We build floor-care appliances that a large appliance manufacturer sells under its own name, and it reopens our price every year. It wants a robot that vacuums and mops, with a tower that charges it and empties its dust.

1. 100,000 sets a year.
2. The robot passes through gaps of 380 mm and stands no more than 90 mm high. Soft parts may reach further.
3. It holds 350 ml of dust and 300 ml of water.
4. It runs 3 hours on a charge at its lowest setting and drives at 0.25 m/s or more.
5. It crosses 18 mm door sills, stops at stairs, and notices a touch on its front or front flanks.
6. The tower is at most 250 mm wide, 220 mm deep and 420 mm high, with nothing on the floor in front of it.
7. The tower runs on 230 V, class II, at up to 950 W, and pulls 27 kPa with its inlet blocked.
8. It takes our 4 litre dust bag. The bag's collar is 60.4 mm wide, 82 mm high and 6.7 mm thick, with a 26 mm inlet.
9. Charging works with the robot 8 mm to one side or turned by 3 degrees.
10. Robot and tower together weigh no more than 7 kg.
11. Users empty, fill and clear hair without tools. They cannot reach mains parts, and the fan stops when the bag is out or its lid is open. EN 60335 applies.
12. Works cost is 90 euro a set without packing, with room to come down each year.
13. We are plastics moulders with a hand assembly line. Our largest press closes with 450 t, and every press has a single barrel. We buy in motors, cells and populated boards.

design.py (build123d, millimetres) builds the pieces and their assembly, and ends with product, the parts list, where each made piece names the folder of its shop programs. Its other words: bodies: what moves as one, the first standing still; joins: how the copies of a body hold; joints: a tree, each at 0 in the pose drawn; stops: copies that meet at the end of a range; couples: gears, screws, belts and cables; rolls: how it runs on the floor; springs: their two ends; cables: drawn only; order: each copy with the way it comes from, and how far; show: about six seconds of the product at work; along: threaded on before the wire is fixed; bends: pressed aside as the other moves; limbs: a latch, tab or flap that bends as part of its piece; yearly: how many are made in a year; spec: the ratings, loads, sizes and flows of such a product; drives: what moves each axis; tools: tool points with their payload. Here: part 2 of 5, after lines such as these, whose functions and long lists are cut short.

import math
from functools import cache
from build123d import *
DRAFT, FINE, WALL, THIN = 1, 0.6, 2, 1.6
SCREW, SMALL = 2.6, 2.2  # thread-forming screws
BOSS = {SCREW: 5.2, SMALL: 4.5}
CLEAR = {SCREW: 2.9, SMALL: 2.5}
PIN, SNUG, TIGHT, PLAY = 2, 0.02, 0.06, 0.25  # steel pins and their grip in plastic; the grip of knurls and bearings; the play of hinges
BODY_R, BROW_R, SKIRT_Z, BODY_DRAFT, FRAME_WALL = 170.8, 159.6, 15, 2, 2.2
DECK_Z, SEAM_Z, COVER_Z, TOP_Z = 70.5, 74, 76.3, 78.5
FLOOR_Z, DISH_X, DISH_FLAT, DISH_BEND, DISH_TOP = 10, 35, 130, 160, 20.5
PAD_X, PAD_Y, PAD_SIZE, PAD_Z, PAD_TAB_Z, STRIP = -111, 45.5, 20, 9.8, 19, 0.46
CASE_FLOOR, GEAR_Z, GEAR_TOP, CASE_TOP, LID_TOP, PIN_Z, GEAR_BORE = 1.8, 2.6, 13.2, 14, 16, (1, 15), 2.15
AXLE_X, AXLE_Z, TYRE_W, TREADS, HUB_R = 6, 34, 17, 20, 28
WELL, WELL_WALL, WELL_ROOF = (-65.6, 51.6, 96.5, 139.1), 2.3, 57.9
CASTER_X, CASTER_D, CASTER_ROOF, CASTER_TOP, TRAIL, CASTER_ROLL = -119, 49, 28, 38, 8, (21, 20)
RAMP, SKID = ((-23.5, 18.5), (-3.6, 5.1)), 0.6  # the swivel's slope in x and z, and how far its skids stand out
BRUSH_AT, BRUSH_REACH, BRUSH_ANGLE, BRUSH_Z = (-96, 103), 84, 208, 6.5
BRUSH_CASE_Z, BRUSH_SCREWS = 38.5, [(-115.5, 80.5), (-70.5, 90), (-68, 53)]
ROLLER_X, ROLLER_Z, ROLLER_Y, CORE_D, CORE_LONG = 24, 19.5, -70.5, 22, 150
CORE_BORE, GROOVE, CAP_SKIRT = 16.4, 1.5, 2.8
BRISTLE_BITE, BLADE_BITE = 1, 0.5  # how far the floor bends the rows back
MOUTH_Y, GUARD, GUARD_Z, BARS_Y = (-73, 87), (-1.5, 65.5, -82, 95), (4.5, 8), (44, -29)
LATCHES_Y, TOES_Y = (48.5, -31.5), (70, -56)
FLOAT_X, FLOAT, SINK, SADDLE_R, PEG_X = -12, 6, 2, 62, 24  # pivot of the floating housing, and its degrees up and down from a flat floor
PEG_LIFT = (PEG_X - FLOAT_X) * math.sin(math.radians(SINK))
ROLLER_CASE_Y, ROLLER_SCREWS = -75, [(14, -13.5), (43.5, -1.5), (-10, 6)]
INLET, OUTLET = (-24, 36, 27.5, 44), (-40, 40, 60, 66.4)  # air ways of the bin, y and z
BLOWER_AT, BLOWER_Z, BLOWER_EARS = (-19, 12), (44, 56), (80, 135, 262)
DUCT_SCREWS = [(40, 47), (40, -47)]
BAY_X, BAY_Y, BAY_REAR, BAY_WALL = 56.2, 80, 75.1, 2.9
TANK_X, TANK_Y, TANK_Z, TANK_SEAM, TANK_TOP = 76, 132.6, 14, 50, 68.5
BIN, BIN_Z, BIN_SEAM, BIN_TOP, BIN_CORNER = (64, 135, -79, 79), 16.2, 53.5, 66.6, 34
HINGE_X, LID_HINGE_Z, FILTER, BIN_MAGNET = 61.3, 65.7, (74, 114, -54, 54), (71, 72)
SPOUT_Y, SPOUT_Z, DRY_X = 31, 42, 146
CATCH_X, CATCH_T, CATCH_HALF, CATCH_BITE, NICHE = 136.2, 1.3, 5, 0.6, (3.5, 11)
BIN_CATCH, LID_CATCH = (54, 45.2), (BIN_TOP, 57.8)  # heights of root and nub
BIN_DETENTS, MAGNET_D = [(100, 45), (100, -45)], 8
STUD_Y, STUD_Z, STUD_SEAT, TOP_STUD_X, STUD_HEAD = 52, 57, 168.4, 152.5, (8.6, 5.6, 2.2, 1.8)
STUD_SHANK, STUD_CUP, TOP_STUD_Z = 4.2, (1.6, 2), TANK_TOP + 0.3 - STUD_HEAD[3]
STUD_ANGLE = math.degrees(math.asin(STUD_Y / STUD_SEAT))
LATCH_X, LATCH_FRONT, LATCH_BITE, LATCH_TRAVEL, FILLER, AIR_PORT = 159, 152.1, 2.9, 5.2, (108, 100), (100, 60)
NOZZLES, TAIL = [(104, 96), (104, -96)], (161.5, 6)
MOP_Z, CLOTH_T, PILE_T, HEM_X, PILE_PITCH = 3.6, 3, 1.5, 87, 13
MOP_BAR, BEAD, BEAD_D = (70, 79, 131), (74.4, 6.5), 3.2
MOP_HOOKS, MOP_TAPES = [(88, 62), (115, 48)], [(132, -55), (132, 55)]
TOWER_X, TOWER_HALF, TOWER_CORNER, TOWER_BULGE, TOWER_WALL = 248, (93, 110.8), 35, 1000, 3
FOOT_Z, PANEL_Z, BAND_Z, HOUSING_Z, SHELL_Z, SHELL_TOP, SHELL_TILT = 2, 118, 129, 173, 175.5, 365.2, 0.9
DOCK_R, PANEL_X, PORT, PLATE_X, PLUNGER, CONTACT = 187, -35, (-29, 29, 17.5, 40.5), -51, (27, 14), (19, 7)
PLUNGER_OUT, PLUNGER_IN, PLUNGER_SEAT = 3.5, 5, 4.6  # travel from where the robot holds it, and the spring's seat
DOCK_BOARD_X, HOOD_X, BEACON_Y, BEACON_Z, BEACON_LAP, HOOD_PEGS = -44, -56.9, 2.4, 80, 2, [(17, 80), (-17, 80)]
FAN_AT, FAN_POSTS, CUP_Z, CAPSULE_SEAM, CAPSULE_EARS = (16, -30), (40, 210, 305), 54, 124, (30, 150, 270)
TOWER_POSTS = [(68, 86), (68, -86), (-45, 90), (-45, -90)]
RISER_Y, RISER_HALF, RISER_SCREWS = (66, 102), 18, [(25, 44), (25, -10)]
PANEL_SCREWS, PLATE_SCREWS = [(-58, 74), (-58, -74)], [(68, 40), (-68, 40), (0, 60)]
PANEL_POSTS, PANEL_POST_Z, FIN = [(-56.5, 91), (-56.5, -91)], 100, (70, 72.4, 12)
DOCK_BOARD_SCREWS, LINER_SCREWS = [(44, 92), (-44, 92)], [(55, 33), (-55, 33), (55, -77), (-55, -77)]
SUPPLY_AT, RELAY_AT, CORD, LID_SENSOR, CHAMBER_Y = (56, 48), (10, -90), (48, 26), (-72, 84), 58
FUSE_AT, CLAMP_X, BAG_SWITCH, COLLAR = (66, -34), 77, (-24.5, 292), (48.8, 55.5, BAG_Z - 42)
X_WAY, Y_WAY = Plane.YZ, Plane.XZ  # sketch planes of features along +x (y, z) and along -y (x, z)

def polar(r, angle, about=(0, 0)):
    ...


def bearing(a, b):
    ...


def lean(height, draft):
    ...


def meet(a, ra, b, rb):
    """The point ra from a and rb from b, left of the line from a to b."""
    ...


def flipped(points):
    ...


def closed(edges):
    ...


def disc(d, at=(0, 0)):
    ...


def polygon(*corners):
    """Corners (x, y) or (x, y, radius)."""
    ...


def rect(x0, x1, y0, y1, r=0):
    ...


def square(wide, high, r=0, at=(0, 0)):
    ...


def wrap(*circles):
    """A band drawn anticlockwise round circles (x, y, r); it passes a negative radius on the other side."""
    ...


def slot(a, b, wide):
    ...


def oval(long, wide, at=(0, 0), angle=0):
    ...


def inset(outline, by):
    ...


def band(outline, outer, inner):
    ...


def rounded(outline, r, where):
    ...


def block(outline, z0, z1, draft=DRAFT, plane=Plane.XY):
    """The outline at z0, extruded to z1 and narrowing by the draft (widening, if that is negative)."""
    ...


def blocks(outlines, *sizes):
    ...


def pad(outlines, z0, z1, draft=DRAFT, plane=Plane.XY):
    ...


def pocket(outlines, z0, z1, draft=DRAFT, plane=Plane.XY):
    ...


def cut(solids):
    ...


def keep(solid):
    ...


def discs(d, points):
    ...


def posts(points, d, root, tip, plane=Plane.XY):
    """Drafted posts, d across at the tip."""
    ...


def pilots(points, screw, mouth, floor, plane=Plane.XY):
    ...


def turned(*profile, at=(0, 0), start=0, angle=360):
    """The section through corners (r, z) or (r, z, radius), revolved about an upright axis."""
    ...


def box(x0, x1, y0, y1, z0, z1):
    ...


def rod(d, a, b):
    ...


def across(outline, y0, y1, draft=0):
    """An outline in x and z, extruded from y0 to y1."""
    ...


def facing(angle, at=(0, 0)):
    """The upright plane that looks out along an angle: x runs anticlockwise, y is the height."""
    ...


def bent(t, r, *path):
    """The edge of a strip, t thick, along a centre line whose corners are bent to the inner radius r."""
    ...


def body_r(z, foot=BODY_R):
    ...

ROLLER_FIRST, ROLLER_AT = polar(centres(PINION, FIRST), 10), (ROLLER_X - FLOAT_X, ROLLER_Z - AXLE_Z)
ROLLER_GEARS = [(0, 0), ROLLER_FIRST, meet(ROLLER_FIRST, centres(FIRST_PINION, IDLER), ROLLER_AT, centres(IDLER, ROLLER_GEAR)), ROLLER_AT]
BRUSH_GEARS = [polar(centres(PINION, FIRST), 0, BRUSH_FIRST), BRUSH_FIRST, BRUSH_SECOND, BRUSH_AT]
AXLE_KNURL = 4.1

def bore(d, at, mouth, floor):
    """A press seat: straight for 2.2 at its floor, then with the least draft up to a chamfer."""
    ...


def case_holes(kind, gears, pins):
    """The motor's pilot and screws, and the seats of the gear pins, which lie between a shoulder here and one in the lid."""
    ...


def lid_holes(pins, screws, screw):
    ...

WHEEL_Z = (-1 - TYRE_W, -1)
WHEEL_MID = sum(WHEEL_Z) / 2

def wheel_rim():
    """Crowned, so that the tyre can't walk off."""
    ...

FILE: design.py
def make_wheel():
    low, high = WHEEL_Z
    with BuildPart() as part:
        add(wheel_rim())
        cut([block(disc(2 * HUB_R - 3.2), high, low + 4), block(disc(2 * HUB_R - 3.2), low, low + 2)])
        add([block(disc(13), low + 2, low), block(disc(10), low + 4, -6.8), block(disc(6.9), -6.8, -5, 0)])
        pad([rect(4, HUB_R - 1, -0.7, 0.7).rotate(Axis.Z, a) for a in range(0, 360, 60)], low + 4, -8)
        # Hexagon for the axle's head
        with BuildSketch(Plane.XY.offset(low)):
            RegularPolygon(4 - TIGHT / 2, 6, major_radius=False)
        extrude(amount=2.5, mode=Mode.SUBTRACT)
        cut(bore(5, (0, 0), low + 2.5, -5))
    return part.part


def make_tyre():
    """Two rows of blocks, one half a pitch ahead of the other."""
    step = 360 / TREADS
    with BuildPart() as part:
        for face, start in zip(WHEEL_Z, (0, step / 2)):
            rim = [[polar(r, start + k * step + a) for r, a in ((AXLE_Z - 2.6, -6), (AXLE_Z, -5.4), (AXLE_Z, 0), (AXLE_Z, 5.4), (AXLE_Z - 2.6, 6))] for k in range(TREADS)]
            edges = [e for p, q in zip(rim, rim[1:] + rim[:1]) for e in (Edge.make_line(*p[:2]), Edge.make_three_point_arc(*p[1:4]), Edge.make_line(*p[3:]), Edge.make_line(p[4], q[0]))]
            pad(closed(edges), WHEEL_MID, face, 0.6)
        cut(wheel_rim())
    return part.part


def make_wheel_axle():
    """Its hexagon head drives the wheel, its middle is knurled into the gear, and both bearing seats are ground."""
    low = WHEEL_Z[0]
    with BuildPart() as part:
        add(turned((0, low + 2.5), (2.5, low + 2.5), (2.5, -1), (AXLE_KNURL / 2, 0), (AXLE_KNURL / 2, 10), (2, 10), (2, 14.1), (1.7, 14.4), (0, 14.4)))
        with BuildSketch(Plane.XY.offset(low)):
            RegularPolygon(4, 6, major_radius=False)
        extrude(amount=2.5)
    return part.part


# ---------------------------------------------------------------- caster

CASTER_AXLE = CASTER_ROLL[0] / 2


def over_ramp(lift):
    """All that lies above the swivel's slope, raised by lift."""
    (x0, z0), (x1, z1) = RAMP
    return across(polygon((x0, z0 + lift), (x1, z1 + lift), (30, z1 + lift), (30, 30), (x0, 30)), -30, 30)


def make_caster_swivel():
    r, (d, wide) = CASTER_D / 2 - 1, CASTER_ROLL
    room = square(d + 1.8, wide + 0.9, 3, (TRAIL, 0))
    with BuildPart() as part:
        add(turned((0, 6.5), (14, 6.5, 6), (r - 0.3, 12.6, 3), (r, 22), (0, 22)) & over_ramp(0))
        # Its slope and two skids carry the nose over a sill, from the chassis' underside down to the roller
        add([over_ramp(-SKID) & block(rect(1.2 - r, RAMP[1][0], y - 0.7, y + 0.7), 4, 20, -DRAFT) for y in (-5, 5)])
        cut(turned((0, 8.4), (13.6, 8.4, 5), (r - 2, 13.6, 2), (r - 1.7, 22), (0, 22)) & over_ramp(2.3))
        # Hood over the roller, with the axle's ribs and the stem's boss
        bowl = turned((0, 7), (14, 7), (r - 1, 13), (r - 1, 30), (0, 30))
        add([s & bowl for s in (block(inset(room, -1.7), 6, d + 3), block(square(4.6, 2 * r, 0, (TRAIL, 0)), 6, CASTER_AXLE + 3))])
        pad(disc(8.4), d + 3, CASTER_ROOF)
        cut([block(room, 6, d + 1), rod(2.5 - SNUG, (TRAIL, -r, CASTER_AXLE), (TRAIL, r, CASTER_AXLE)), block(disc(4 - TIGHT), d + 1, CASTER_ROOF, 0)])
    return part.part


def make_caster_roller():
    r, half = CASTER_ROLL[0] / 2, CASTER_ROLL[1] / 2
    with BuildPart() as part:
        with BuildSketch(Plane.XZ):
            with BuildLine():
                ThreePointArc((r - 2.4, -half), (r, 0), (r - 2.4, half))
                Polyline((r - 2.4, half), (1.5, half), (1.38, 0), (1.5, -half), (r - 2.4, -half))
            make_face()
        revolve(axis=Axis.Z)
        for end in (1, -1):
            pocket(disc(2 * r - 7.4) - disc(6), end * half, end)
    return part.part


def make_caster_stem():
    """Turns in the chassis, and is knurled into the swivel."""
    with BuildPart() as part:
        add(turned((0, 22.2), (1.7, 22.2), (2, 22.5), (2, CASTER_TOP + 0.2), (3.5, CASTER_TOP + 0.2), (3.5, CASTER_TOP + 1.7, 0.4), (0, CASTER_TOP + 1.7)))
    return part.part


# ---------------------------------------------------------------- side brush; its gear case is drawn motor side down, so y is flipped

def brush_case_plan():
    motor, first, second, shaft = flipped(BRUSH_GEARS)
    return wrap((*shaft, 17.6), (*second, 18), (*motor, 13.4), (*first, 14.4))


def brush_case_flange():
    second = flipped(BRUSH_GEARS)[2]
    return brush_case_plan() + [slot(at, polar(9, bearing(at, second), at), 7.4) for at in flipped(BRUSH_SCREWS)]


def make_brush_case():
    gears = flipped(BRUSH_GEARS)
    with BuildPart() as part:
        pad(brush_case_plan(), CASE_TOP - WALL, 0, FINE)
        pad(brush_case_flange(), CASE_TOP - WALL, CASE_TOP, 0)
        pocket(inset(brush_case_plan(), THIN), CASE_TOP, CASE_FLOOR)
        case_holes("brush", gears, gears[1:3])
        add(block(disc(9, gears[3]), CASE_FLOOR, GEAR_Z - 0.2, 0))
        pocket([disc(6.15, gears[3]), *discs(CLEAR[SCREW], flipped(BRUSH_SCREWS))], 0, CASE_TOP, 0)
    return part.part


def make_brush_case_lid():
    gears = flipped(BRUSH_GEARS)
    with BuildPart() as part:
        pad(brush_case_flange(), CASE_TOP, LID_TOP)
        pad(disc(12.4, gears[3]), LID_TOP, CASE_TOP + 7)
        lid_holes(gears[1:3], flipped(BRUSH_SCREWS), SCREW)
        cut([*bore(9, gears[3], CASE_TOP, CASE_TOP + 5), block(disc(6.6, gears[3]), CASE_TOP + 5, CASE_TOP + 7, 0)])
    return part.part


BRUSH_ARM, TUFT_SEAT, CORE_FOOT = 42, 6, (6.5, 3.9)


def tuft_seats():
    return [rod(2.4, (*polar(BRUSH_ARM - TUFT_SEAT, a), BRUSH_Z), (*polar(BRUSH_REACH, a), BRUSH_Z)) for a in (0, 120, 240)]


def barb_windows(top):
    return [box(*sorted((s * 1.2, s * 2.1)), -1.2, 1.2, 3, top) for s in (1, -1)]


def make_side_brush():
    """The hard core: two cheeks take the shaft's square, and two fingers its neck; it pulls off with about 5 N."""
    finger = polygon((2.1, 5.8), (3.3, 5.8), (3.1, 15.6), (2.1, 15.6), (1.6, 14.6), (1.6, 13.7), (2.1, 13.2))
    with BuildPart() as part:
        add(turned((0, 4.2), (5, 4.2), (5, 3.9), CORE_FOOT, (6.6, 5.3), (10.2, 5.3), (10.3, BRUSH_Z), (5.5, BRUSH_Z), (5.3, 16), (0, 16), start=60))
        # Six holes in its flange key the soft arms
        pocket(discs(2, [polar(8.3, a) for a in range(30, 360, 60)]), BRUSH_Z, 5, 2)
        pocket(square(4.3, 4.3) + square(11.4, 3.6), 16, 5.8, FINE)
        add([across(finger, -1.2, 1.2), across(finger.mirror(Plane.YZ), -1.2, 1.2)])
        # Two slits under the fingers' barbs
        cut(barb_windows(6))
    return part.part


def make_brush_arms():
    """Moulded over the core and the tufts' roots; the arms fold back at walls and sills."""
    with BuildPart() as part:
        add(turned(CORE_FOOT, (11.6, 4.6, 2), (13.4, BRUSH_Z), (12.9, 14.5), (11.4, 14.5), (11.2, 7.7, 1), (6.6, 7.7), (6.5, BRUSH_Z), start=60))
        for a in (0, 120, 240):
            add(Solid.make_cone(2.3, 2, BRUSH_ARM - 12, Plane((*polar(12, a), BRUSH_Z), z_dir=polar(1, a))))
        cut([make_side_brush(), *tuft_seats()])
    return part.part


# ---------------------------------------------------------------- main roller and its floating housing

def tunnel(r):
    flare = r + lean(ROLLER_Z - GUARD_Z[1], 2)
    return wrap((ROLLER_X + flare, GUARD_Z[1], 0), (ROLLER_X, ROLLER_Z, r), (ROLLER_X - flare, GUARD_Z[1], 0))


def saddle_round():
    """About the pivot, so that the boot stays on it as the housing floats."""
    return rod(2 * SADDLE_R, (FLOAT_X, -60, AXLE_Z), (FLOAT_X, 60, AXLE_Z))


def roller_outlet():
    return block(rect(*INLET[:2], 25, 40, 3), 52, ROLLER_X + 3, DRAFT, X_WAY)


def latch_span(y, a, b):
    """From a to b along a latch of the guard, counted outward from its middle."""
    return sorted(y + math.copysign(1, y) * v for v in (a, b))


def make_roller_housing():
    (y0, y1), low = MOUTH_Y, GUARD_Z[1]
    with BuildPart() as part:
        add(across(tunnel(23), y0 - WALL, y1 + WALL))
        # Outlet to the bin, with its saddle
        add([block(rect(ROLLER_X + 2, 47, INLET[0] - 2.2, INLET[1] + 2.2), ROLLER_Z, 42.2), block(rect(45.6, 56, INLET[0] - 5.5, INLET[1] + 5.5), 14, 48.5) & saddle_round()])
        # Ledges for the guard's latches and toes
        pad([rect(46, 55.5, *latch_span(y, 3, 13)) for y in LATCHES_Y], low, 12)
        pad(rect(-0.15, 2, min(TOES_Y) - 5, max(TOES_Y) + 5), low, 16)
        cut([across(tunnel(21), y0, y1) & block(rect(-20, 70, y0, y1), low, 50, FINE), roller_outlet()])
        # Seats of the gear case's spigot, the bearing cap and the pivot arm's peg
        cut([across(tunnel(7.1), y0 - WALL, y0 + 1), across(tunnel(6.05), y1 - 1, y1 + WALL), rod(3.1, (12, y1 - 1, 30), (12, y1 + WALL, 30))])
    return part.part


def roller_case_plan():
    first, idler, gear = ROLLER_GEARS[1:]
    return wrap((0, 0, 15), (*gear, 10.9), (*ROLLER_SCREWS[1], 2.9), (*idler, 13.8), (*first, 14.6))


def make_roller_case():
    first, idler, gear = ROLLER_GEARS[1:]
    with BuildPart() as part:
        pad(roller_case_plan(), 0, CASE_TOP, FINE)
        pocket(inset(roller_case_plan(), 1.7), CASE_TOP, CASE_FLOOR, FINE)
        add([*posts(ROLLER_SCREWS, BOSS[SMALL], CASE_FLOOR, CASE_TOP), *posts([idler], 4.2, CASE_FLOOR, GEAR_TOP - 4.8), block(disc(15.2, gear), CASE_FLOOR, GEAR_TOP - 4.8), block(disc(14, gear), 0, -WALL)])
        case_holes("roller", ROLLER_GEARS, [first])
        cut([block(disc(PIN - SNUG, idler), PIN_Z[0], PIN_Z[0] + 2.8, 0), block(disc(PIN - SNUG, idler), PIN_Z[0] + 2.8, GEAR_TOP, -1.5), *bore(12, gear, GEAR_TOP - 4.8, GEAR_TOP - 9.8), block(disc(10.6, gear), GEAR_TOP - 9.8, -WALL, 1.5), *pilots(ROLLER_SCREWS, SMALL, CASE_TOP, CASE_TOP - 6.5)])
    return part.part


def trunnion(root, wall):
    """A pivot of the floating housing, from z = root to the well's wall and through it."""
    add([block(disc(9), root, wall - 0.5), block(disc(6), wall - 0.5, wall + 2.4, 0)])


def make_roller_case_lid():
    wall, peg = WELL[2] + ROLLER_CASE_Y, (PEG_X - FLOAT_X, 2 + PEG_LIFT)
    with BuildPart() as part:
        pad(roller_case_plan(), CASE_TOP, LID_TOP)
        trunnion(LID_TOP, wall)
        pad(disc(4.1, peg), LID_TOP, wall + 2.4, FINE)
        lid_holes(ROLLER_GEARS[1:3], ROLLER_SCREWS, SMALL)
        cut([block(disc(4.15, ROLLER_AT), CASE_TOP, LID_TOP, 0), block(disc(3.4), CASE_TOP, wall + 0.8)])
    return part.part


def make_roller_pivot_arm():
    """The housing's right pivot, drawn with z outward and so with its height flipped."""
    wall, peg = WELL[2] - MOUTH_Y[1] - WALL, (12 - FLOAT_X, AXLE_Z - 30)
    with BuildPart() as part:
        pad(wrap((0, 0, 5.5), (peg[0] - 2, peg[1] + 1, 7)), 0, 2.4)
        trunnion(2.4, wall)
        pad(disc(3, peg), 0, -1.6, 0)
        pocket(disc(3.4), 0, wall + 0.8)
    return part.part


def make_roller_guard():
    (low, high), (y0, y1) = GUARD_Z, MOUTH_Y
    with BuildPart() as part:
        pad(rect(*GUARD, 5), high, high - 1.2, 0)
        pad(rect(*GUARD, 5), high - 1.2, low, 40)
        # The mouth, with two cross bars
        edges = [y0 - 1.2, *sorted(BARS_Y), y1 + 1.2]
        pocket([rect(6, 42, a + 1.2, b - 1.2, 1.5) for a, b in zip(edges, edges[1:])], high, low)
        pocket(rect(9, 39, y0 + 5, y1 - 5), high, low + 1.8, 0)
        # Two toes in front, and two latches behind: blades that a finger pushes back by 1.5 with 6 N; the window's edge stops them at 2
        pocket([rect(52, 62.4, *latch_span(y, -15, 15), 1) for y in LATCHES_Y] + [rect(-0.35, 1.2, y - 4.5, y + 4.5) for y in TOES_Y], high, low, -DRAFT)
        blades = [rect(55.55, 57.55, *latch_span(y, -21, 13)) for y in LATCHES_Y]
        pad(blades, high, 14.5, FINE)
        pad([blade + rect(57, 60.4, *latch_span(y, -3, 13)) for blade, y in zip(blades, LATCHES_Y)], high, low, FINE)
        add([across(polygon((56, high), (56, 14.5), (54.2, 12.6), (54.2, 12.05), (55.5, 12.05), (55.55, high)), *latch_span(y, 4, 12)) for y in LATCHES_Y])
        add([across(polygon((-1.5, high), (-0.35, high), (-0.2, 16.05), (0.75, 16.05), (0.75, 16.5), (-0.4, 18.2), (-1.3, 18.2)), y - 4, y + 4) for y in TOES_Y])
        # Ribs inside the housing's front wall keep the toes on their ledge
        pad([rect(2.85, 4.25, y - 6, y + 6) for y in TOES_Y], high, high + 2.5, 3)
        # Cradle and end stop of the roller's bearing cap
        add([block(rect(ROLLER_X - 5.8, ROLLER_X + 5.8, y1 + 0.3, y1 + 4.2), high, ROLLER_Z - 6.05), block(rect(ROLLER_X - 4, ROLLER_X + 4, y1 + 2.4, y1 + 4.1), ROLLER_Z - 6.05, ROLLER_Z + 3)])
    return part.part


LIP_SECTION = ((42.2, GUARD_Z[0]), (50.5, GUARD_Z[0]), (50.5, GUARD_Z[0] - 1.3), (46, GUARD_Z[0] - 1.3), (41.6, 0), (40.6, 0.8))


def make_guard_lip():
    with BuildPart() as part:
        with BuildSketch(Plane.XY):
            add(polygon(*LIP_SECTION))
        extrude(amount=MOUTH_Y[1] - MOUTH_Y[0])
    return part.part


CHEVRON, BLADE_FOOT, BRISTLE_FOOT, GROOVE_R = 6.5, 3.6, 2.6, CORE_D / 2 - GROOVE


def chevron(wide, r0, r1, end=1):
    """A row that stands out along y and runs in a V along the roller, between two radii."""
    half, z0, z1, foot = wide / 2, end, CORE_LONG - end, -CHEVRON
    plan = polygon((foot - half, z0), (foot + half, z0), (CHEVRON + half, CORE_LONG / 2), (foot + half, z1), (foot - half, z1), (CHEVRON - half, CORE_LONG / 2))
    return across(plan, 0, r1 + 5) & turned((r0, 0), (r1, 0), (r1, CORE_LONG), (r0, CORE_LONG), start=-90)


def core_grooves(wide, angles, reach=CORE_D):
    return [Rot(Z=a) * chevron(wide + 0.1, GROOVE_R, reach, 0.95) for a in angles]


def make_roller_tube():
    """Four grooves locate the rows and take their side load."""
    r = CORE_BORE / 2
    with BuildPart() as part:
        add(turned((r, 0), (CORE_D / 2, 0), (CORE_D / 2, CORE_LONG), (r, CORE_LONG), (r - lean(CORE_LONG / 2, FINE), CORE_LONG / 2)))
        cut([*core_grooves(BLADE_FOOT, (0, 180)), *core_grooves(BRISTLE_FOOT, (90, 270))])
    return part.part


def roller_cap():
    """A flange against hair, a skirt that holds the rows' ends in their grooves, and a plug for the tube."""
    r, bore = CORE_D / 2, CORE_BORE / 2
    add(turned((0, -1.8), (13, -1.8), (13, 0), (12.9, CAP_SKIRT), (r + 0.15, CAP_SKIRT), (r + 0.05, 0), (bore - 0.02, 0), (bore - 0.16, 8), (bore - 1.7, 8), (bore - 1.9, 0), (0, 0)))


def make_roller_drive_cap():
    with BuildPart() as part:
        roller_cap()
        pad(square(5, 5), -1.8, -6.4)
        pocket(square(2.4, 2.4), 0, -5)
    return part.part


def make_roller_idle_cap():
    with BuildPart() as part:
        roller_cap()
        pad(disc(6.6), 0, 6)
        pocket(disc(3 - SNUG), -1.8, 6, 0)
    return part.part


def make_roller_bearing_cap():
    with BuildPart() as part:
        add(turned((1.68, 0), (6, 0), (6, 7.2), (4.6, 7.2), (4.5, 2), (3.1, 2), (3, 7.2), (0, 7.2), (0, 6.2), (1.61, 6.2)))
    return part.part


def row_gaps():
    """Where the rows pass the guard's bars and the caps' skirts."""
    bars = [turned((12.8, y - ROLLER_Y - 2.4), (22, y - ROLLER_Y - 2.6), (22, y - ROLLER_Y + 2.6), (12.8, y - ROLLER_Y + 2.4), start=-90) for y in BARS_Y]
    ends = [(0, CAP_SKIRT + 0.3, CAP_SKIRT + 0.5), (CORE_LONG, CORE_LONG - CAP_SKIRT - 0.3, CORE_LONG - CAP_SKIRT - 0.5)]
    return bars + [turned((CORE_D / 2, end), (22, end), (22, high), (CORE_D / 2, low), start=-90) for end, low, high in ends]


def make_roller_blade():
    with BuildPart() as part:
        add(chevron(1.5, CORE_D / 2 - 1, ROLLER_Z + BLADE_BITE))
        cut(row_gaps())
        add(chevron(BLADE_FOOT, GROOVE_R, CORE_D / 2))
    return part.part


# ---------------------------------------------------------------- air duct, bin, tank and mop

DUCT_X, DUCT_EAR_Z, BLOWER_NECK = (BLOWER_AT[0] - 20, 62.1), 64.5, BLOWER_Z[1] + 1.2

def duct_body(less):
    """A flat funnel from the bin's outlet to the blower's eye, less a wall."""
    (x0, x1), (y0, y1, z0, z1), eye, out = DUCT_X, OUTLET, BLOWER_AT[1], THIN - less
    x0, fall = x0 + less, lean(x1 - x0 - less, FINE)
    plan = polygon((x0, eye - 16 - out, 9 - less), (30, y0 - out + 0.5), (x1, y0 - out), (x1, y1 + out), (30, y1 + out - 0.5), (x0, eye + 16 + out, 9 - less))
    return block(plan, 50, 75, 0) & across(polygon((x0, z0 - out + fall), (x1, z0 - out), (x1, z1 + out), (x0, z1 + out - fall)), -60, 60)


def ears(points, z0, z1, root, toward, screw):
    """Level lugs of a piece that is drawn along x, from x = root, with slots that open along the pull."""
    for x, y in points:
        end = x + toward * 4
        pad(rect(y - 6.5, y + 6.5, z0 - 0.06, z1 + 0.06), root, end, FINE, X_WAY)
        pocket(wrap(*[(x, y, CLEAR[screw] / 2), (end + toward, y, CLEAR[screw] / 2 + 0.1)]), z0 - 0.5, z1 + 0.5, 0)


def make_air_duct():
    y0, y1, z0, z1 = OUTLET
    with BuildPart() as part:
        add(duct_body(0))
        ears(DUCT_SCREWS, DUCT_EAR_Z, DUCT_EAR_Z + WALL - 0.06, BAY_X - 0.6, -1, SMALL)
        add([block(rect(*sorted((s * y1, s * (y1 + 13.7))), DUCT_EAR_Z - 1, DUCT_EAR_Z + WALL + 1), BAY_X - 0.4, BAY_X - 2, 0, X_WAY) for s in (1, -1)])
        pad(rect(y0 - 4, y1 + 4, z0 - 3.3, z1 + 3.3, 2), DUCT_X[1], DUCT_X[1] - 1.5, 0, X_WAY)
        cut([duct_body(THIN), duct_eye()])
    return part.part


def duct_eye():
    return rod(28, (*BLOWER_AT, 20), (*BLOWER_AT, OUTLET[2] + 1.5)) - duct_body(THIN)


def flat(outline, thick):
    with BuildPart() as part:
        with BuildSketch():
            add(outline)
        extrude(amount=thick)
    return part.part


def ring(outer, inner):
    return disc(outer) - disc(inner)


def outlet_gasket_plan():
    y0, y1, z0, z1 = OUTLET
    return rect(y0 - 4, y1 + 4, z0 - 3.4, z1 + 3.4, 2) - rect(y0, y1, z0, z1, 1)


def make_outlet_gasket():
    return flat(outlet_gasket_plan(), 3)


def make_blower_gasket():
    return flat(ring(38, 28), 3)


def make_inlet_boot():
    """A thin lip seals on the bin, and the other end stands 0.3 off the roller housing's saddle, which floats without rubbing."""
    y0, y1, z0, z1 = INLET
    with BuildPart() as part:
        pad(rect(y0 - 1.95, y1 + 1.95, z0 - 1.95, z1 + 1.95, 3.7), BAY_X + BAY_WALL, 44, 0, X_WAY)
        pad(rect(y0 - 3.6, y1 + 3.6, z0 - 3, z1 + 3.6, 5), BAY_X + BAY_WALL - 0.1, BIN[0] - 2, 0, X_WAY)
        pad(band(rect(*INLET, 2), -1.6, -0.5), BIN[0] - 2, BIN[0] + 1, 0, X_WAY)
        pocket(rect(*INLET, 2), BIN[0] + 1, 40, 0, X_WAY)
        cut(Pos(0.3) * saddle_round())
    return part.part


def bin_plan():
    x0, x1, y0, y1 = BIN
    return polygon((x0, y0, 4), (x1, y0, BIN_CORNER), (x1, y1, BIN_CORNER), (x0, y1, 4))


def bin_tub(less):
    """The tub with its sloping chin, less a wall."""
    chin = across(polygon((50, 31 + less * 1.25), (50, 0), (92 + less * 1.7, 0)), -90, 90)
    return block(inset(bin_plan(), less) if less else bin_plan(), BIN_SEAM, BIN_Z + less) - chin


def bin_inlet():
    return block(rect(*INLET, 2), 20, BIN[0] + 2.6, 0, X_WAY)


def spout_room():
    seat = block(rect(4 - SPOUT_Y, SPOUT_Y - 4, BIN_Z + 3.6, SPOUT_Z - 8, 2), FLAP_X, FLAP_X - 2.6, DRAFT, X_WAY)
    return block(rect(THIN - SPOUT_Y, SPOUT_Y - THIN, BIN_Z + THIN, SPOUT_Z - THIN, 1.5), BIN[1] + 30, FLAP_X, FINE, X_WAY) + seat


def hinge_pins(z, y0, y1, d):
    return [rod(d, (HINGE_X, s * y0, z), (HINGE_X, s * y1, z)) for s in (1, -1)]


def knuckles(outline, y0, y1):
    add([across(outline, s * y0, s * y1) for s in (1, -1)])


def spout_outline(by=0):
    return rect(-SPOUT_Y - 0.3 - by, SPOUT_Y + 0.3 + by, BIN_Z - by, SPOUT_Z + 0.3 + by, 2.5 + by)


LIP_DEEP = 2.8


def bin_lip(x0):
    """The lip that enters the tub or the bin's top, behind x0; foam tape runs round it."""
    return band(bin_plan(), THIN + 1, THIN + 2.2) & rect(x0, 200, -90, 90)


# Both flaps hang from a clamp: its middle in y and z, and the face of the wall in x
FLAP_X, FLAP_AT, FLAP_T, FLAP_PEGS, CLAMP_HIGH = BIN[1], (0, SPOUT_Z - 4.2), 1, (-18, 0, 18), 4.4
INLET_FLAP_AT, INLET_FLAP_T = ((INLET[0] + INLET[1]) / 2, INLET[3] + 2.8), 0.5
INLET_FLAP_X = BIN[0] + THIN + lean(BIN_SEAM - INLET_FLAP_AT[1], DRAFT)


def flap_pegs(at=(0, 0)):
    return [(at[0] + y, at[1]) for y in FLAP_PEGS]


def clamp_holes(at, x0, x1):
    return blocks(discs(2.05, flap_pegs(at)), x0, x1, 0, X_WAY)


def catch_nub(z):
    """A ramp above and a square face below."""
    return across(polygon((BIN[1] - 0.6, z), (CATCH_X + CATCH_BITE, z), (CATCH_X + CATCH_BITE, z + 0.5), (BIN[1] - 0.6, z + 3.6)), -2.6, 2.6)


def catch_plan():
    return rect(CATCH_X, CATCH_X + CATCH_T, -CATCH_HALF, CATCH_HALF)


def catch_window(z):
    return box(CATCH_X - 0.1, 200, -2.9, 2.9, z - 0.1, z + 2.1)


def make_bin():
    """Holds 350 ml under its filter."""
    with BuildPart() as part:
        add(bin_tub(0))
        # Emptying spout with the flap's seat, the nub for the top's catch, and the holes of both flaps' clamps
        pad(spout_outline(), BIN[1] - 1, BIN[1] + 29, FINE, X_WAY)
        add(catch_nub(BIN_CATCH[1]))
        cut([bin_tub(THIN), spout_room(), bin_inlet(), *clamp_holes(FLAP_AT, FLAP_X - 2.6, FLAP_X), *clamp_holes(INLET_FLAP_AT, BIN[0], BIN[0] + 2.6)])
        # Dimples that click onto the tank's floor
        pocket(discs(5.6, BIN_DETENTS), BIN_Z, BIN_Z + 0.55, 55)
        knuckles(disc(5, (HINGE_X, BIN_SEAM)) + polygon((HINGE_X, BIN_SEAM - 2.4), (BIN[0] + 0.8, BIN_SEAM - 4.5), (BIN[0] + 0.8, BIN_SEAM), (HINGE_X, BIN_SEAM)), 58, 62)
        cut(hinge_pins(BIN_SEAM, 57, 63, PIN - SNUG))
    return part.part


def make_emptying_flap():
    """The robot's suction holds it on its seat, the tower's lifts it."""
    return flat(rect(-SPOUT_Y + 2.3, SPOUT_Y - 2.3, BIN_Z + 2.2, SPOUT_Z - 1.9, 1.5) - discs(2, flap_pegs(FLAP_AT)), FLAP_T)


def make_inlet_flap():
    """Keeps the dirt in the bin."""
    half = (INLET[1] - INLET[0]) / 2 + 2
    return flat(rect(-half, half, INLET[2] - 1.3 - INLET_FLAP_AT[1], CLAMP_HIGH / 2, 1.5) - discs(2, flap_pegs()), INLET_FLAP_T)


def make_flap_clamp():
    """Squeezes a flap's upper edge."""
    with BuildPart() as part:
        pad(square(54, CLAMP_HIGH, 1), 0, THIN)
        pad(discs(2, flap_pegs()), 0, -2.3, 0)
    return part.part


def make_bin_top():
    x0, x1, y0, y1 = FILTER
    with BuildPart() as part:
        pad(bin_plan(), BIN_SEAM, BIN_TOP)
        pocket(inset(bin_plan(), THIN), BIN_TOP, BIN_SEAM + THIN)
        # A lip for the tub, and the filter's well
        pad(bin_lip(BIN[0]), BIN_SEAM, BIN_SEAM - LIP_DEEP, 0)
        pad(band(rect(x0 - 1.4, x1 + 1.4, y0 - 1.4, y1 + 1.4, 2.9), 0, 1.42), BIN_SEAM + THIN, BIN_SEAM + 5)
        pocket([rect(x0 + 3, x1 - 3, a + 1, b - 1, 2) for a, b in ((y0 + 2, -17), (-17, 17), (17, y1 - 2))], BIN_SEAM, BIN_SEAM + THIN, 0)
        pocket(rect(BIN[0] - 1, BIN[0] + 3, *OUTLET[:2]), BIN_TOP, OUTLET[2])
        # Its own hinge, the lid's, and the seat of the magnet that tells the robot it is there
        knuckles(disc(5, (HINGE_X, BIN_SEAM)) + polygon((HINGE_X, BIN_SEAM), (BIN[0] + 0.8, BIN_SEAM), (BIN[0] + 0.8, BIN_SEAM + 4.5), (HINGE_X, BIN_SEAM + 2.4)), 62.3, 66.3)
        knuckles(disc(5, (HINGE_X, LID_HINGE_Z)) + polygon((HINGE_X - 2.5, LID_HINGE_Z), (HINGE_X - 2.7, BIN_SEAM + 4), (BIN[0] + 0.8, BIN_SEAM + 4), (BIN[0] + 0.8, LID_HINGE_Z)), 46, 50)
        pad(disc(MAGNET_D + 3.2, BIN_MAGNET), BIN_SEAM + THIN, BIN_SEAM + THIN + 3, 0)
        # The catch that holds it on the tub, and the nub for the lid's catch
        root, nub = BIN_CATCH
        add([block(catch_plan(), BIN_SEAM, nub - 2, FINE), box(BIN[1] - 1, CATCH_X + CATCH_T, -CATCH_HALF, CATCH_HALF, BIN_SEAM, root + THIN), catch_nub(LID_CATCH[1])])
        cut([catch_window(nub), box(BIN[1], CATCH_X, -CATCH_HALF, CATCH_HALF, BIN_SEAM, root)])
        cut([*hinge_pins(BIN_SEAM, 62, 67, PIN + PLAY), *hinge_pins(LID_HINGE_Z, 45, 51, PIN - SNUG), block(disc(MAGNET_D + 0.1, BIN_MAGNET), BIN_SEAM + THIN, BIN_TOP, 0)])
    return part.part


def make_filter_lid():
    x0, x1, y0, y1 = FILTER
    plan = inset(bin_plan(), lean(BIN_TOP - BIN_SEAM, DRAFT))
    with BuildPart() as part:
        pad(plan, BIN_TOP, BIN_TOP + THIN)
        pad(bin_lip(BIN[0] + 5), BIN_TOP, BIN_TOP - LIP_DEEP, 0)
        # Ribs that hold the filter down, and a tab for the finger with the catch under it
        pad([rect(x0 + 2, x1 - 2, y - 0.7, y + 0.7) for y in (y0 + 1.2, y1 - 1.2)], BIN_TOP, BIN_SEAM + THIN + 7)
        pad(rect(BIN[1] - 2, BIN[1] + 3, -9, 9, 1), BIN_TOP, BIN_TOP + THIN)
        pad(catch_plan(), BIN_TOP, LID_CATCH[1] - 2, FINE)
        cut(catch_window(LID_CATCH[1]))
        knuckles(disc(5, (HINGE_X, LID_HINGE_Z)) + polygon((HINGE_X + 0.4, BIN_TOP), (BIN[0] + 14, BIN_TOP), (BIN[0] + 14, BIN_TOP + THIN), (BIN[0] + 4, BIN_TOP + 2.1), (HINGE_X + 0.4, BIN_TOP + 2.1)), 50.3, 62)
        cut(hinge_pins(LID_HINGE_Z, 50, 63, PIN + PLAY))
    return part.part


def tank_plan(by=0):
    """The crescent round the bin, at its foot, with a niche for the bin's catches."""
    x0, x1, y0, y1 = BIN
    recess = polygon((0, y0 - by), (x1 + by, y0 - by, BIN_CORNER + by), (x1 + by, y1 + by, BIN_CORNER + by), (0, y1 + by)) + rect(x1 - 1, x1 + NICHE[0] + by, -NICHE[1] - by, NICHE[1] + by)
    return ((disc(2 * (BODY_R - by)) & rect(TANK_X + by, 200, by - TANK_Y, TANK_Y - by)) - recess).face()


def tank_rooms(by):
    """The water's room, and the dry one behind it for latch and contacts."""
    return [(tank_plan(by) - rect(DRY_X - 0.9, 200, -66, 66)).face(), (tank_plan(by) & rect(DRY_X + 0.9, 200, -64.2, 64.2)).face()]


def tank_outside(z0, z1):
    return block(rounded(tank_plan(lean(z0 - TANK_Z, BODY_DRAFT)), 2, lambda v: v.X < TANK_X + 3), z0, z1, BODY_DRAFT)


def tank_tunnel():
    return block(spout_outline(1), 200, BIN[1] - 1, FINE, X_WAY)


def tail_axle():
    return rod(PIN - SNUG, (TAIL[0], -9, TAIL[1]), (TAIL[0], 9, TAIL[1]))


def at_hooks(half, inner, outer):
    """A rectangle at each of the mop's hooks, counted outward from its face."""
    return [rect(x - half, x + half, *sorted((s * (y + inner), s * (y + outer)))) for x, y in MOP_HOOKS for s in (1, -1)]


def make_tank():
    """With its cap it holds 300 ml up to the filler. The air pump presses the water out through two drip valves."""
    floor, seam = TANK_Z + WALL, lean(TANK_SEAM - TANK_Z, BODY_DRAFT) + 1.7
    with BuildPart() as part:
        add(tank_outside(TANK_Z, TANK_SEAM))
        pad(rect(TANK_X + 3, BIN[1] + 1, BIN[2] - 1, BIN[3] + 1) + rect(BIN[1], BIN[1] + NICHE[0] + 1, -NICHE[1] - 1, NICHE[1] + 1), TANK_Z, floor + 0.1, 0)
        hump = block(rect(100, 200, -SPOUT_Y - 3.4, SPOUT_Y + 3.4), TANK_Z, SPOUT_Z + 3.2, FINE)
        cut([*(room - hump for room in blocks(tank_rooms(seam), TANK_SEAM, floor, FINE)), tank_tunnel()])
        # Tongue for the cap, the latch spring's peg, two drip nozzles and the tail roller's lugs
        pad(band(tank_rooms(seam)[0], -0.9, 0), TANK_SEAM, TANK_SEAM + 1, 0)
        add([block(disc(4, (LATCH_X, 0)), SPOUT_Z + 3.2, SPOUT_Z + 5.2), *blocks(discs(7, NOZZLES), TANK_Z, MOP_Z + WALL, FINE)])
        add([across(wrap((*TAIL, 2.6), (TAIL[0] + 4.5, TANK_Z, 0), (TAIL[0] - 4.5, TANK_Z, 0)), s * 5.3, s * 7.8) for s in (1, -1)])
        cut([*blocks(discs(4, NOZZLES), floor, MOP_Z + WALL, FINE), tail_axle()])
        # In the dry floor under the bin: its two detents, and windows with a ledge for the mop's hooks
        pad(discs(5, BIN_DETENTS), floor + 0.1, BIN_Z + 0.5, 55)
        pocket(at_hooks(4.4, -2.2, 0.15), TANK_Z, floor + 0.1, 0)
        pocket(at_hooks(4.4, -2.2, 1.6), TANK_Z + 1, floor + 0.1, 0)
    return part.part


STUD_HOLE = 3.969


def stud_pins():
    """Holes of the tank's rear contacts."""
    return [rod(STUD_HOLE, (*polar(STUD_SEAT - 3, s * STUD_ANGLE), STUD_Z), (*polar(230, s * STUD_ANGLE), STUD_Z)) for s in (1, -1)]


def stud_seats():
    return [Solid.extrude(facing(s * STUD_ANGLE) * Pos(Z=STUD_SEAT) * oval(23, 11, (0, STUD_Z)), (60, 0, 0)) for s in (1, -1)]


def air_hole():
    return rod(4, (20, *AIR_PORT), (TANK_X + 4.5, *AIR_PORT))


def latch_window():
    return block(rect(LATCH_X + 6, 175, -15.6, 15.6), TANK_SEAM, TANK_TOP - WALL)


def make_tank_cap(holes=True):
    seam, roof = lean(TANK_SEAM - TANK_Z, BODY_DRAFT) + 1.7, TANK_TOP - WALL
    tops = [(TOP_STUD_X, s * STUD_Y) for s in (1, -1)]
    with BuildPart() as part:
        add(tank_outside(TANK_SEAM, TANK_TOP))
        wet, dry = tank_rooms(seam)
        cut([block(wet, TANK_SEAM, roof, 1.5), block(dry, TANK_SEAM, roof, 1.5), block(inset(wet, -0.95), TANK_SEAM, TANK_SEAM + 1, 0)])
        # Guides of the latch, and the filler's neck
        pad([rect(LATCH_FRONT - 1.7, LATCH_X + 6, *sorted((s * 15.3, s * 16.7))) for s in (1, -1)] + [rect(LATCH_FRONT - 1.7, LATCH_FRONT - 0.3, -16, 16)], TANK_SEAM + 1, roof, -FINE)
        pad([oval(25, 2.6, polar(STUD_SEAT - 1.6, s * STUD_ANGLE), s * STUD_ANGLE + 90) for s in (1, -1)], TANK_SEAM + 1.2, roof, -FINE)
        pad([oval(36, 22, (FILLER[0] - 5, FILLER[1])), *discs(7.4, tops)], roof, roof - 2)
        cut([block(oval(32, 18, (FILLER[0] - 5, FILLER[1])), TANK_TOP, TANK_TOP - 2, 0), block(disc(13, FILLER), roof - 2, TANK_TOP, 0), block(rect(LATCH_FRONT - 0.15, LATCH_X - 1.2, -12.3, 12.3), roof, TANK_TOP, 0), latch_window()])
        # Hollows for a fingernail: under the plug's tab, and under the filter lid's
        pad([rect(TANK_X + 2.8, FILLER[0] - 13.4, FILLER[1] - 7.6, FILLER[1] + 7.6), rect(BIN[1] + NICHE[0] + 2.4, DRY_X - 0.5, -11, 11)], roof, roof - 3)
        pocket([rect(TANK_X + 4.5, FILLER[0] - 15, FILLER[1] - 6, FILLER[1] + 6, 2), rect(BIN[1] - 4, DRY_X - 2.5, -9, 9, 2)], TANK_TOP, TANK_TOP - 3.5)
        # Seats of the four contact studs
        cut([*stud_pins() * holes, *stud_seats(), air_hole(), *blocks(discs(STUD_HOLE, tops), roof - 2, TANK_TOP, 0), *blocks([square(9.4, 6.4, 2, at) for at in tops], TANK_TOP, TOP_STUD_Z, 0)])
    return part.part


def make_tank_plug():
    with BuildPart() as part:
        pad(oval(31.4, 17.4, (-5, 0)), -2, 0, 0)
        pad(disc(13.6), -2, -6)
        pocket(disc(9), -6, -1.6)
    return part.part


LATCH_SHELF = 55.5


def make_tank_latch():
    """A thumb presses its shelf down, and the barb leaves the frame's window; on the way in, its ramp of 45 degrees does so. The tank sags 0.6 of its bite."""
    top, tip, plan = TANK_TOP - WALL, DECK_Z + LATCH_BITE, rect(LATCH_FRONT, LATCH_X + 7, -15, 15, 1)
    with BuildPart() as part:
        pad(plan, LATCH_SHELF + THIN, SPOUT_Z + 3.2 + LATCH_TRAVEL, FINE)
        pad(plan - rect(LATCH_X - 1.4, 200, -13.4, 13.4), LATCH_SHELF + THIN, top, FINE)
        add(across(polygon((LATCH_FRONT + 0.15, top), (LATCH_X - 1.5, top), (LATCH_X - 1.58, tip), (LATCH_X - 1.9, tip), (LATCH_FRONT + 0.2, top + 2.1)), -12, 12))
        pocket(rect(LATCH_FRONT + 1.5, LATCH_X + 5.5, -13.5, 13.5), SPOUT_Z, LATCH_SHELF, FINE)
        pocket(rect(LATCH_FRONT + 1.7, LATCH_X - 3, -10.4, 10.4), LATCH_SHELF, top + 1.5, FINE)
        pad(disc(4, (LATCH_X, 0)), LATCH_SHELF, LATCH_SHELF - 2)
    return part.part


def stud_shank():
    """Its section; the cup in its end takes a wire and solder."""
    (d, deep), end = STUD_CUP, -STUD_SHANK
    return [(0, end + deep), (d / 2, end + deep), (d / 2, end), (1.7, end), (2, end + 0.3), (2, 0)]


def make_contact_stud():
    with BuildPart() as part:
        with BuildSketch():
            RectangleRounded(*STUD_HEAD[:3])
        extrude(amount=STUD_HEAD[3])
        add(turned(*stud_shank(), (0, 0)))
    return part.part


def make_tail_roller():
    with BuildPart() as part:
        add(turned((1.18, -5), (3.6, -5, 1.2), (4.6, 0, 12), (3.6, 5, 1.2), (1.18, 5), (1.12, 0)))
    return part.part


def mop_plan(r):
    """A segment with round ends, notched for the tail roller."""
    whole = disc(2 * r) & polygon((TANK_X, -132), (112, -163), (200, -163), (200, 163), (112, 163), (TANK_X, 132))
    return rounded(whole - polygon((154, -19), (180, -50), (180, 50), (154, 19)), 7, lambda v: v.X > 80)


def mop_blank():
    return block(mop_plan(BODY_R), TANK_Z - 0.2, MOP_Z, 10)


def mop_bar():
    x0, x1, half = MOP_BAR
    return block(rect(x0, x1, -half, half, 1.5), FLOOR_Z - 0.6, MOP_Z, 5)


def bead_channel():
    """Lengths that are open above, over two lips, take turns with lengths that are open below, under a bridge."""
    x, top, half = BEAD[0], FLOOR_Z - 0.6, MOP_BAR[2]
    bridges = [(y - 5, y + 5) for y in range(-120, 121, 24)]
    edges = [-half - 1, *(y for ends in bridges for y in ends), half + 1]
    above = [block(rect(x - 2, x + 2, a - 0.1, b + 0.1), top, MOP_Z + 1.2) for a, b in zip(edges[::2], edges[1::2])]
    return above, [block(rect(x - 2, x + 2, a, b), MOP_Z, top - 1.2) for a, b in bridges]


def mop_hook(x, y):
    """Its barb has a ramp both ways; about 9 N push it on or pull it off."""
    s, z = math.copysign(1, y), TANK_Z + 1
    corners = [(-1.35, MOP_Z + WALL), (-0.15, MOP_Z + WALL), (0, z - 0.05), (0.65, z + 0.35), (0, z + 1.05), (-1.2, z + 1.05)]
    return block(polygon(*((y + s * a, b) for a, b in corners)), x - 4, x + 4, 0, X_WAY)


def make_mop_mount():
    top = TANK_Z - 0.2
    with BuildPart() as part:
        add(mop_blank())
        pocket(inset(mop_plan(BODY_R), 2), top, MOP_Z + WALL, 10)
        # Lower in front, where it passes under the chassis, with a bar into which the cloth's bead slides
        add(mop_bar())
        cut(across(polygon((60, FLOOR_Z - 0.6), (99, FLOOR_Z - 0.6), (106, top + 0.2), (60, top + 0.2)), -160, 160))
        for lengths in bead_channel():
            cut(lengths)
        pocket(square(1.4, 2 * MOP_BAR[2] + 2, 0, (BEAD[0], 0)), MOP_Z, MOP_Z + 1.2, 0)
        # Four hooks hold it on the tank, each over a window
        add([mop_hook(*at) for at in MOP_HOOKS + flipped(MOP_HOOKS)])
        pocket(at_hooks(4, -0.15, 1.2), MOP_Z, MOP_Z + WALL, 0)
        # Cups for the rubber rings that seal on the tank's nozzles, a groove that spreads the water along the cloth, and seats of the hook tapes
        add(blocks(discs(12.6, NOZZLES), MOP_Z + WALL, MOP_Z + WALL + 3, 0))
        cut([*blocks(discs(9.55, NOZZLES), MOP_Z + WALL, top, 0), *blocks(discs(4, NOZZLES), MOP_Z, top, 0)])
        pocket(oval(240, 2.4, (NOZZLES[0][0], 0), 90), MOP_Z, MOP_Z + 0.8, 0)
        pocket([square(20.4, 50.4, 2, at) for at in MOP_TAPES], MOP_Z, MOP_Z + 0.6, 0)
    return part.part


def cloth_plan():
    return inset(mop_plan(BODY_R), 0.8)


def make_mop_cloth():
    """With its pile it is 0.9 thicker than the room under the mount, and takes up to 7 N off the sprung wheels."""
    return flat(cloth_plan(), CLOTH_T)


def make_mop_pile():
    plan = (cloth_plan() & rect(HEM_X, 200, -200, 200)).face()
    field, gaps = inset(plan, 6.5), []
    for k in range(-11, 12):
        middle = polar(k * PILE_PITCH, 135, (120, 0))
        runs = field & Edge.make_line(polar(200, 225, middle), polar(200, 45, middle))
        gaps += [slot(tuple(run @ 0)[:2], tuple(run @ 1)[:2], 4) for run in (runs.edges() if runs else []) if run.length > 5]
    return flat(plan - gaps, PILE_T)


def make_cloth_bead():
    """Piping whose flap is sewn under the cloth's front edge."""
    (x, z), half, low = BEAD, MOP_BAR[2] - 1, PILE_T - 0.4
    return of(across(disc(BEAD_D, BEAD) + bent(0.8, 1, (x, z), (x, low), (HEM_X, low)), -half, half))


# ---------------------------------------------------------------- tower, about its own axis

ROBOT_AT, TOWER_FLOOR, SEAT_Z = (-TOWER_X, 0), FOOT_Z + TOWER_WALL, 12
CAPSULE_R, FAN_SEATS = 56, [polar(48, a, FAN_AT) for a in FAN_POSTS]
SUPPLY_SCREWS = [(SUPPLY_AT[0], SUPPLY_AT[1] + s * 30) for s in (1, -1)]
RELAY_SCREWS = [(RELAY_AT[0] + s * 18, RELAY_AT[1]) for s in (1, -1)]
FUSE_SCREWS = [(FUSE_AT[0], FUSE_AT[1] + s * 22) for s in (1, -1)]
CLAMP_SCREWS = [(CLAMP_X, CORD[0] + s * 8) for s in (1, -1)]


def tower_plan(by=0):
    """Four slightly bulged sides and round corners, at the seam."""
    (hx, hy), r = TOWER_HALF, TOWER_CORNER
    ends = (hx - TOWER_BULGE, 0), (0, hy - TOWER_BULGE)
    centre = meet(ends[0], TOWER_BULGE - r, ends[1], TOWER_BULGE - r)
    a0, a1 = (bearing(end, centre) for end in ends)
    corner = [polar(r + by, a, centre) for a in (a0, (a0 + a1) / 2, a1)]
    (px, py), _, (qx, qy) = corner
    arcs = [[(sx * x, sy * y) for x, y in corner] for sx in (1, -1) for sy in (1, -1)]
    arcs += [[(s * px, -py), (s * (hx + by), 0), (s * px, py)] for s in (1, -1)] + [[(-qx, s * qy), (0, s * (hy + by)), (qx, s * qy)] for s in (1, -1)]
    return closed([Edge.make_three_point_arc(*arc) for arc in arcs])


def dock_plan(by=0):
    """Hollowed for the robot, between two round noses."""
    hollowed = tower_plan(by + 0.3) - Pos(*ROBOT_AT) * Rot(Z=180) * disc(2 * (DOCK_R - by))
    return (rounded(hollowed, 12 + by, lambda v: abs(math.dist((v.X, v.Y), ROBOT_AT) - DOCK_R + by) < 0.01) & tower_plan(by)).face()


def skin(plan, less, z0, z1):
    """The tower between two heights, less a wall; it widens upward."""
    return block(plan(lean(z0 - SHELL_Z, FINE) - less), z0, z1, -FINE)


def louvres():
    return [*(oval(40, 3, (y, z), 0) for y in (-50, -4) for z in range(24, 97, 8)), disc(10, CORD)]


def make_tower_housing():
    low = SUPPLY_SCREWS + RELAY_SCREWS + FUSE_SCREWS + RISER_SCREWS + PANEL_SCREWS
    with BuildPart() as part:
        add([skin(dock_plan, 0, FOOT_Z, BAND_Z) - box(-200, PANEL_X, -200, 200, 0, PANEL_Z), skin(dock_plan, TOWER_WALL + 0.2, FOOT_Z, TOWER_FLOOR), skin(tower_plan, 0, BAND_Z, HOUSING_Z)])
        pad(tower_plan(lean(HOUSING_Z - SHELL_Z, FINE)), HOUSING_Z, SHELL_Z, 25)
        cut([skin(dock_plan, TOWER_WALL, TOWER_FLOOR, BAND_Z + TOWER_WALL), skin(tower_plan, TOWER_WALL, BAND_Z + TOWER_WALL, SHELL_Z)])
        # Hollow posts for the shell and the motor capsule, and screw bosses
        add([*posts(TOWER_POSTS, 9.6, TOWER_FLOOR, SHELL_Z), *posts(FAN_SEATS, 9.6, TOWER_FLOOR, CUP_Z), *posts(low, BOSS[SCREW], TOWER_FLOOR, SEAT_Z)])
        cut(pilots(low, SCREW, SEAT_Z, TOWER_FLOOR - 0.5))
        # Posts for the front panel's upper lugs, each in one hollow with its neighbour
        neck, pairs = PANEL_POST_Z - 8, list(zip(PANEL_POSTS, TOWER_POSTS[2:]))
        pad([wrap((*at, 4.8), (*post, 5.9)) for at, post in pairs], neck, TOWER_FLOOR, -FINE)
        add(posts(PANEL_POSTS, BOSS[SCREW], neck, PANEL_POST_Z))
        cut([*blocks([wrap((*at, 3), (*post, 4.1)) for at, post in pairs], neck - WALL, FOOT_Z, -FINE), *pilots(PANEL_POSTS, SCREW, PANEL_POST_Z, neck + 0.5)])
        for points, top in ((TOWER_POSTS, SHELL_Z), (FAN_SEATS, CUP_Z)):
            cut([*blocks(discs(6, points), top - WALL, FOOT_Z, -FINE), *blocks(discs(CLEAR[SCREW], points), top - WALL, top, 0)])
        # Bed of the cord's clamp
        pad(slot(*CLAMP_SCREWS, BOSS[SCREW]), CORD[1], TOWER_FLOOR, -DRAFT)
        cut([rod(6.2, (CLAMP_X - 5, *CORD), (CLAMP_X + 5, *CORD)), *pilots(CLAMP_SCREWS, SCREW, CORD[1], CORD[1] - 7.5)])
        # Exhaust louvres and the cord's hole
        pocket(louvres(), 100, 80, 0, X_WAY)
    return part.part


PLUNGERS, SLEEVE_X = [(s * STUD_Y, STUD_Z) for s in (1, -1)], -61
PLUNGER_X = (STUD_SEAT + STUD_HEAD[3]) / math.cos(math.radians(STUD_ANGLE)) - lean(STUD_Y, STUD_ANGLE) - TOWER_X
PLUNGER_LONG, TAG_Y = SLEEVE_X + PLUNGER_OUT + 1.5 - PLUNGER_X, polar(CONTACT[0] / 2, STUD_ANGLE)[0]
PANEL_LUGS = [*((at, SEAT_Z, -1) for at in PANEL_SCREWS), *((at, PANEL_POST_Z, 1) for at in PANEL_POSTS)]  # screw, seat, and the nearer edge


def port_outline(by, r=3):
    y0, y1, z0, z1 = PORT
    return rect(y0 - by, y1 + by, z0 - by, z1 + by, r + by)


def panel_wedge():
    return block(rect(-150, 150, FOOT_Z, PANEL_Z - 0.1), PANEL_X - 0.1, -100, FINE, X_WAY)


def lug_holes(reach):
    return [rod(CLEAR[SCREW], (*at, z + 0.9 - edge * 1.2), (*at, z + edge * reach)) for at, z, edge in PANEL_LUGS]


def make_front_panel():
    """It covers the mains wiring: four screws in closed holes hold it, and are reached only from inside."""
    with BuildPart() as part:
        add(skin(dock_plan, 0, FOOT_Z, PANEL_Z))
        # Raised collars round the plungers
        hollow = turned((0, 0), (DOCK_R - 1.3, 0), (DOCK_R - 1.3, PANEL_Z), (0, PANEL_Z), at=ROBOT_AT, start=180)
        add([collar - hollow for collar in blocks([oval(PLUNGER[0] + 6, PLUNGER[1] + 6, at) for at in PLUNGERS], SLEEVE_X, -80, DRAFT, X_WAY)])
        cut(skin(dock_plan, TOWER_WALL, FOOT_Z, PANEL_Z))
        keep(panel_wedge())
        # Sleeves of the plungers, bosses and lugs behind the face
        inside = skin(dock_plan, 1, FOOT_Z, PANEL_Z)
        behind = [*blocks([oval(PLUNGER[0] + 4, PLUNGER[1] + 4, at) for at in PLUNGERS], SLEEVE_X, -80, -FINE, X_WAY), *posts(PLATE_SCREWS, BOSS[SMALL], -80, PLATE_X, X_WAY),
                  *posts(DOCK_BOARD_SCREWS, BOSS[SMALL], -80, DOCK_BOARD_X, X_WAY), *(block(rect(y - 6, y + 6, z + 0.06, z + 1.75), x + 4, -85, -FINE, X_WAY) for (x, y), z, _ in PANEL_LUGS)]
        add([s & inside for s in behind])
        cut(lug_holes(3))
        cut(blocks([oval(PLUNGER[0] + 4.4, PLUNGER[1] + 4.4, at) for at in PLUNGERS], SLEEVE_X, SLEEVE_X + 2, -FINE, X_WAY))
        cut([*blocks([oval(PLUNGER[0] + 0.4, PLUNGER[1] + 0.4, at) for at in PLUNGERS], SLEEVE_X, -80, -FINE, X_WAY), block(port_outline(2.3), -55, -80, -FINE, X_WAY),
             *pilots(PLATE_SCREWS, SMALL, PLATE_X, PLATE_X - 6.5, X_WAY), *pilots(DOCK_BOARD_SCREWS, SMALL, DOCK_BOARD_X, DOCK_BOARD_X - 6.5, X_WAY)])
    return part.part


def make_beacon_hood():
    """A cell for each beacon. Each lights its own side out to 40 degrees and 2 past the middle, so that both codes arrive only on the tower's axis."""
    edge = BEACON_Y - lean(DOCK_BOARD_X - 1 - HOOD_X, BEACON_LAP)
    halves = lambda y0, y1, high: [rect(*sorted((s * y0, s * y1)), BEACON_Z - high / 2, BEACON_Z + high / 2) for s in (1, -1)]
    with BuildPart() as part:
        pad(square(29, 11, 1, (0, BEACON_Z)), DOCK_BOARD_X, HOOD_X, DRAFT, X_WAY)
        pad(slot(*HOOD_PEGS, 5), DOCK_BOARD_X, DOCK_BOARD_X - THIN, DRAFT, X_WAY)
        pad(discs(CLEAR[SMALL] + TIGHT, HOOD_PEGS), DOCK_BOARD_X, DOCK_BOARD_X + THIN, 0, X_WAY)
        pocket(halves(0.6, 13.2, 8.4), DOCK_BOARD_X, HOOD_X + 1.2, DRAFT, X_WAY)
        pocket(halves(edge, 12.4, 7), HOOD_X, HOOD_X + 1.2, 0, X_WAY)
    return part.part


PORT_X = (-71, -RISER_HALF - 2.8)


def make_dust_port():
    """The tube from the robot to the riser; its plate takes the plungers' springs."""
    back = PLATE_X + WALL
    with BuildPart() as part:
        pad(rect(-72, 72, 34, 67, 4) + port_outline(4), back, PLATE_X, 0, X_WAY)
        add([block(port_outline(2), PLATE_X, PORT_X[0], FINE, X_WAY), block(port_outline(2.2), back, PORT_X[1], FINE, X_WAY), *blocks(discs(6.4, PLUNGERS), PLATE_X, PLATE_X - 2.4, 0, X_WAY)])
        cut([block(port_outline(0.1), PORT_X[0], PORT_X[1], FINE, X_WAY), *blocks(discs(CLEAR[SMALL], PLATE_SCREWS) + discs(2.6, [(s * (STUD_Y - TAG_Y), STUD_Z) for s in (1, -1)]), PLATE_X - 3, back, 0, X_WAY),
             *blocks(discs(3.4, PLUNGERS), PLATE_X - 2.4, PLATE_X, 0, X_WAY)])
    return part.part


def tank_cone():
    return turned((0, 0), (body_r(0), 0), (body_r(60), 60), (0, 60), at=ROBOT_AT, start=180)


def make_port_lip():
    with BuildPart() as part:
        pad(port_outline(3.8), PORT_X[0] + 4, PORT_X[0] - 4, 0, X_WAY)
        add(block(rect(-38, 38, 11, 47, 7), -70, -90, 0, X_WAY) & Pos(2) * tank_cone())
        add(block(port_outline(3.8), PORT_X[0] - 4, -90, 0, X_WAY))
        cut([tank_cone(), block(port_outline(1.5), PORT_X[0] + 4, PORT_X[0], 0, X_WAY), block(port_outline(0.6), PORT_X[0], -90, -4, X_WAY)])
    return part.part


def make_port_gasket():
    return flat(port_outline(3.2) - port_outline(0), 4)


CONTACT_LEG = 6.5

def behind_contact(by):
    """All that lies further than by behind the contact's face, which is square to the tank's stud."""
    return Rot(Y=STUD_ANGLE) * box(-60, 60, -30, 30, by, 60)


def contact_path():
    """The strip's centre line: a leg, the face, a leg."""
    bends = [polar(s * CONTACT[0] / 2, -STUD_ANGLE, (0, STRIP / 2 / math.cos(math.radians(STUD_ANGLE)))) for s in (-1, 1)]
    return [(bends[0][0], bends[0][1] + CONTACT_LEG), *bends, (bends[1][0], bends[1][1] + CONTACT_LEG)]


def make_plunger_contact():
    """Long enough to meet the stud with the robot 3 degrees or 8 mm off; the melt locks into the legs' holes, and the lead is soldered to a leg."""
    half, path = CONTACT[1] / 2, contact_path()
    with BuildPart() as part:
        add(across(bent(STRIP, 0.6, *path), -half, half))
        cut([rod(1.2, (x - 1, 0, z + 2.6), (x + 1, 0, z + 2.6)) for x, z in path[1:3]])
    return part.part
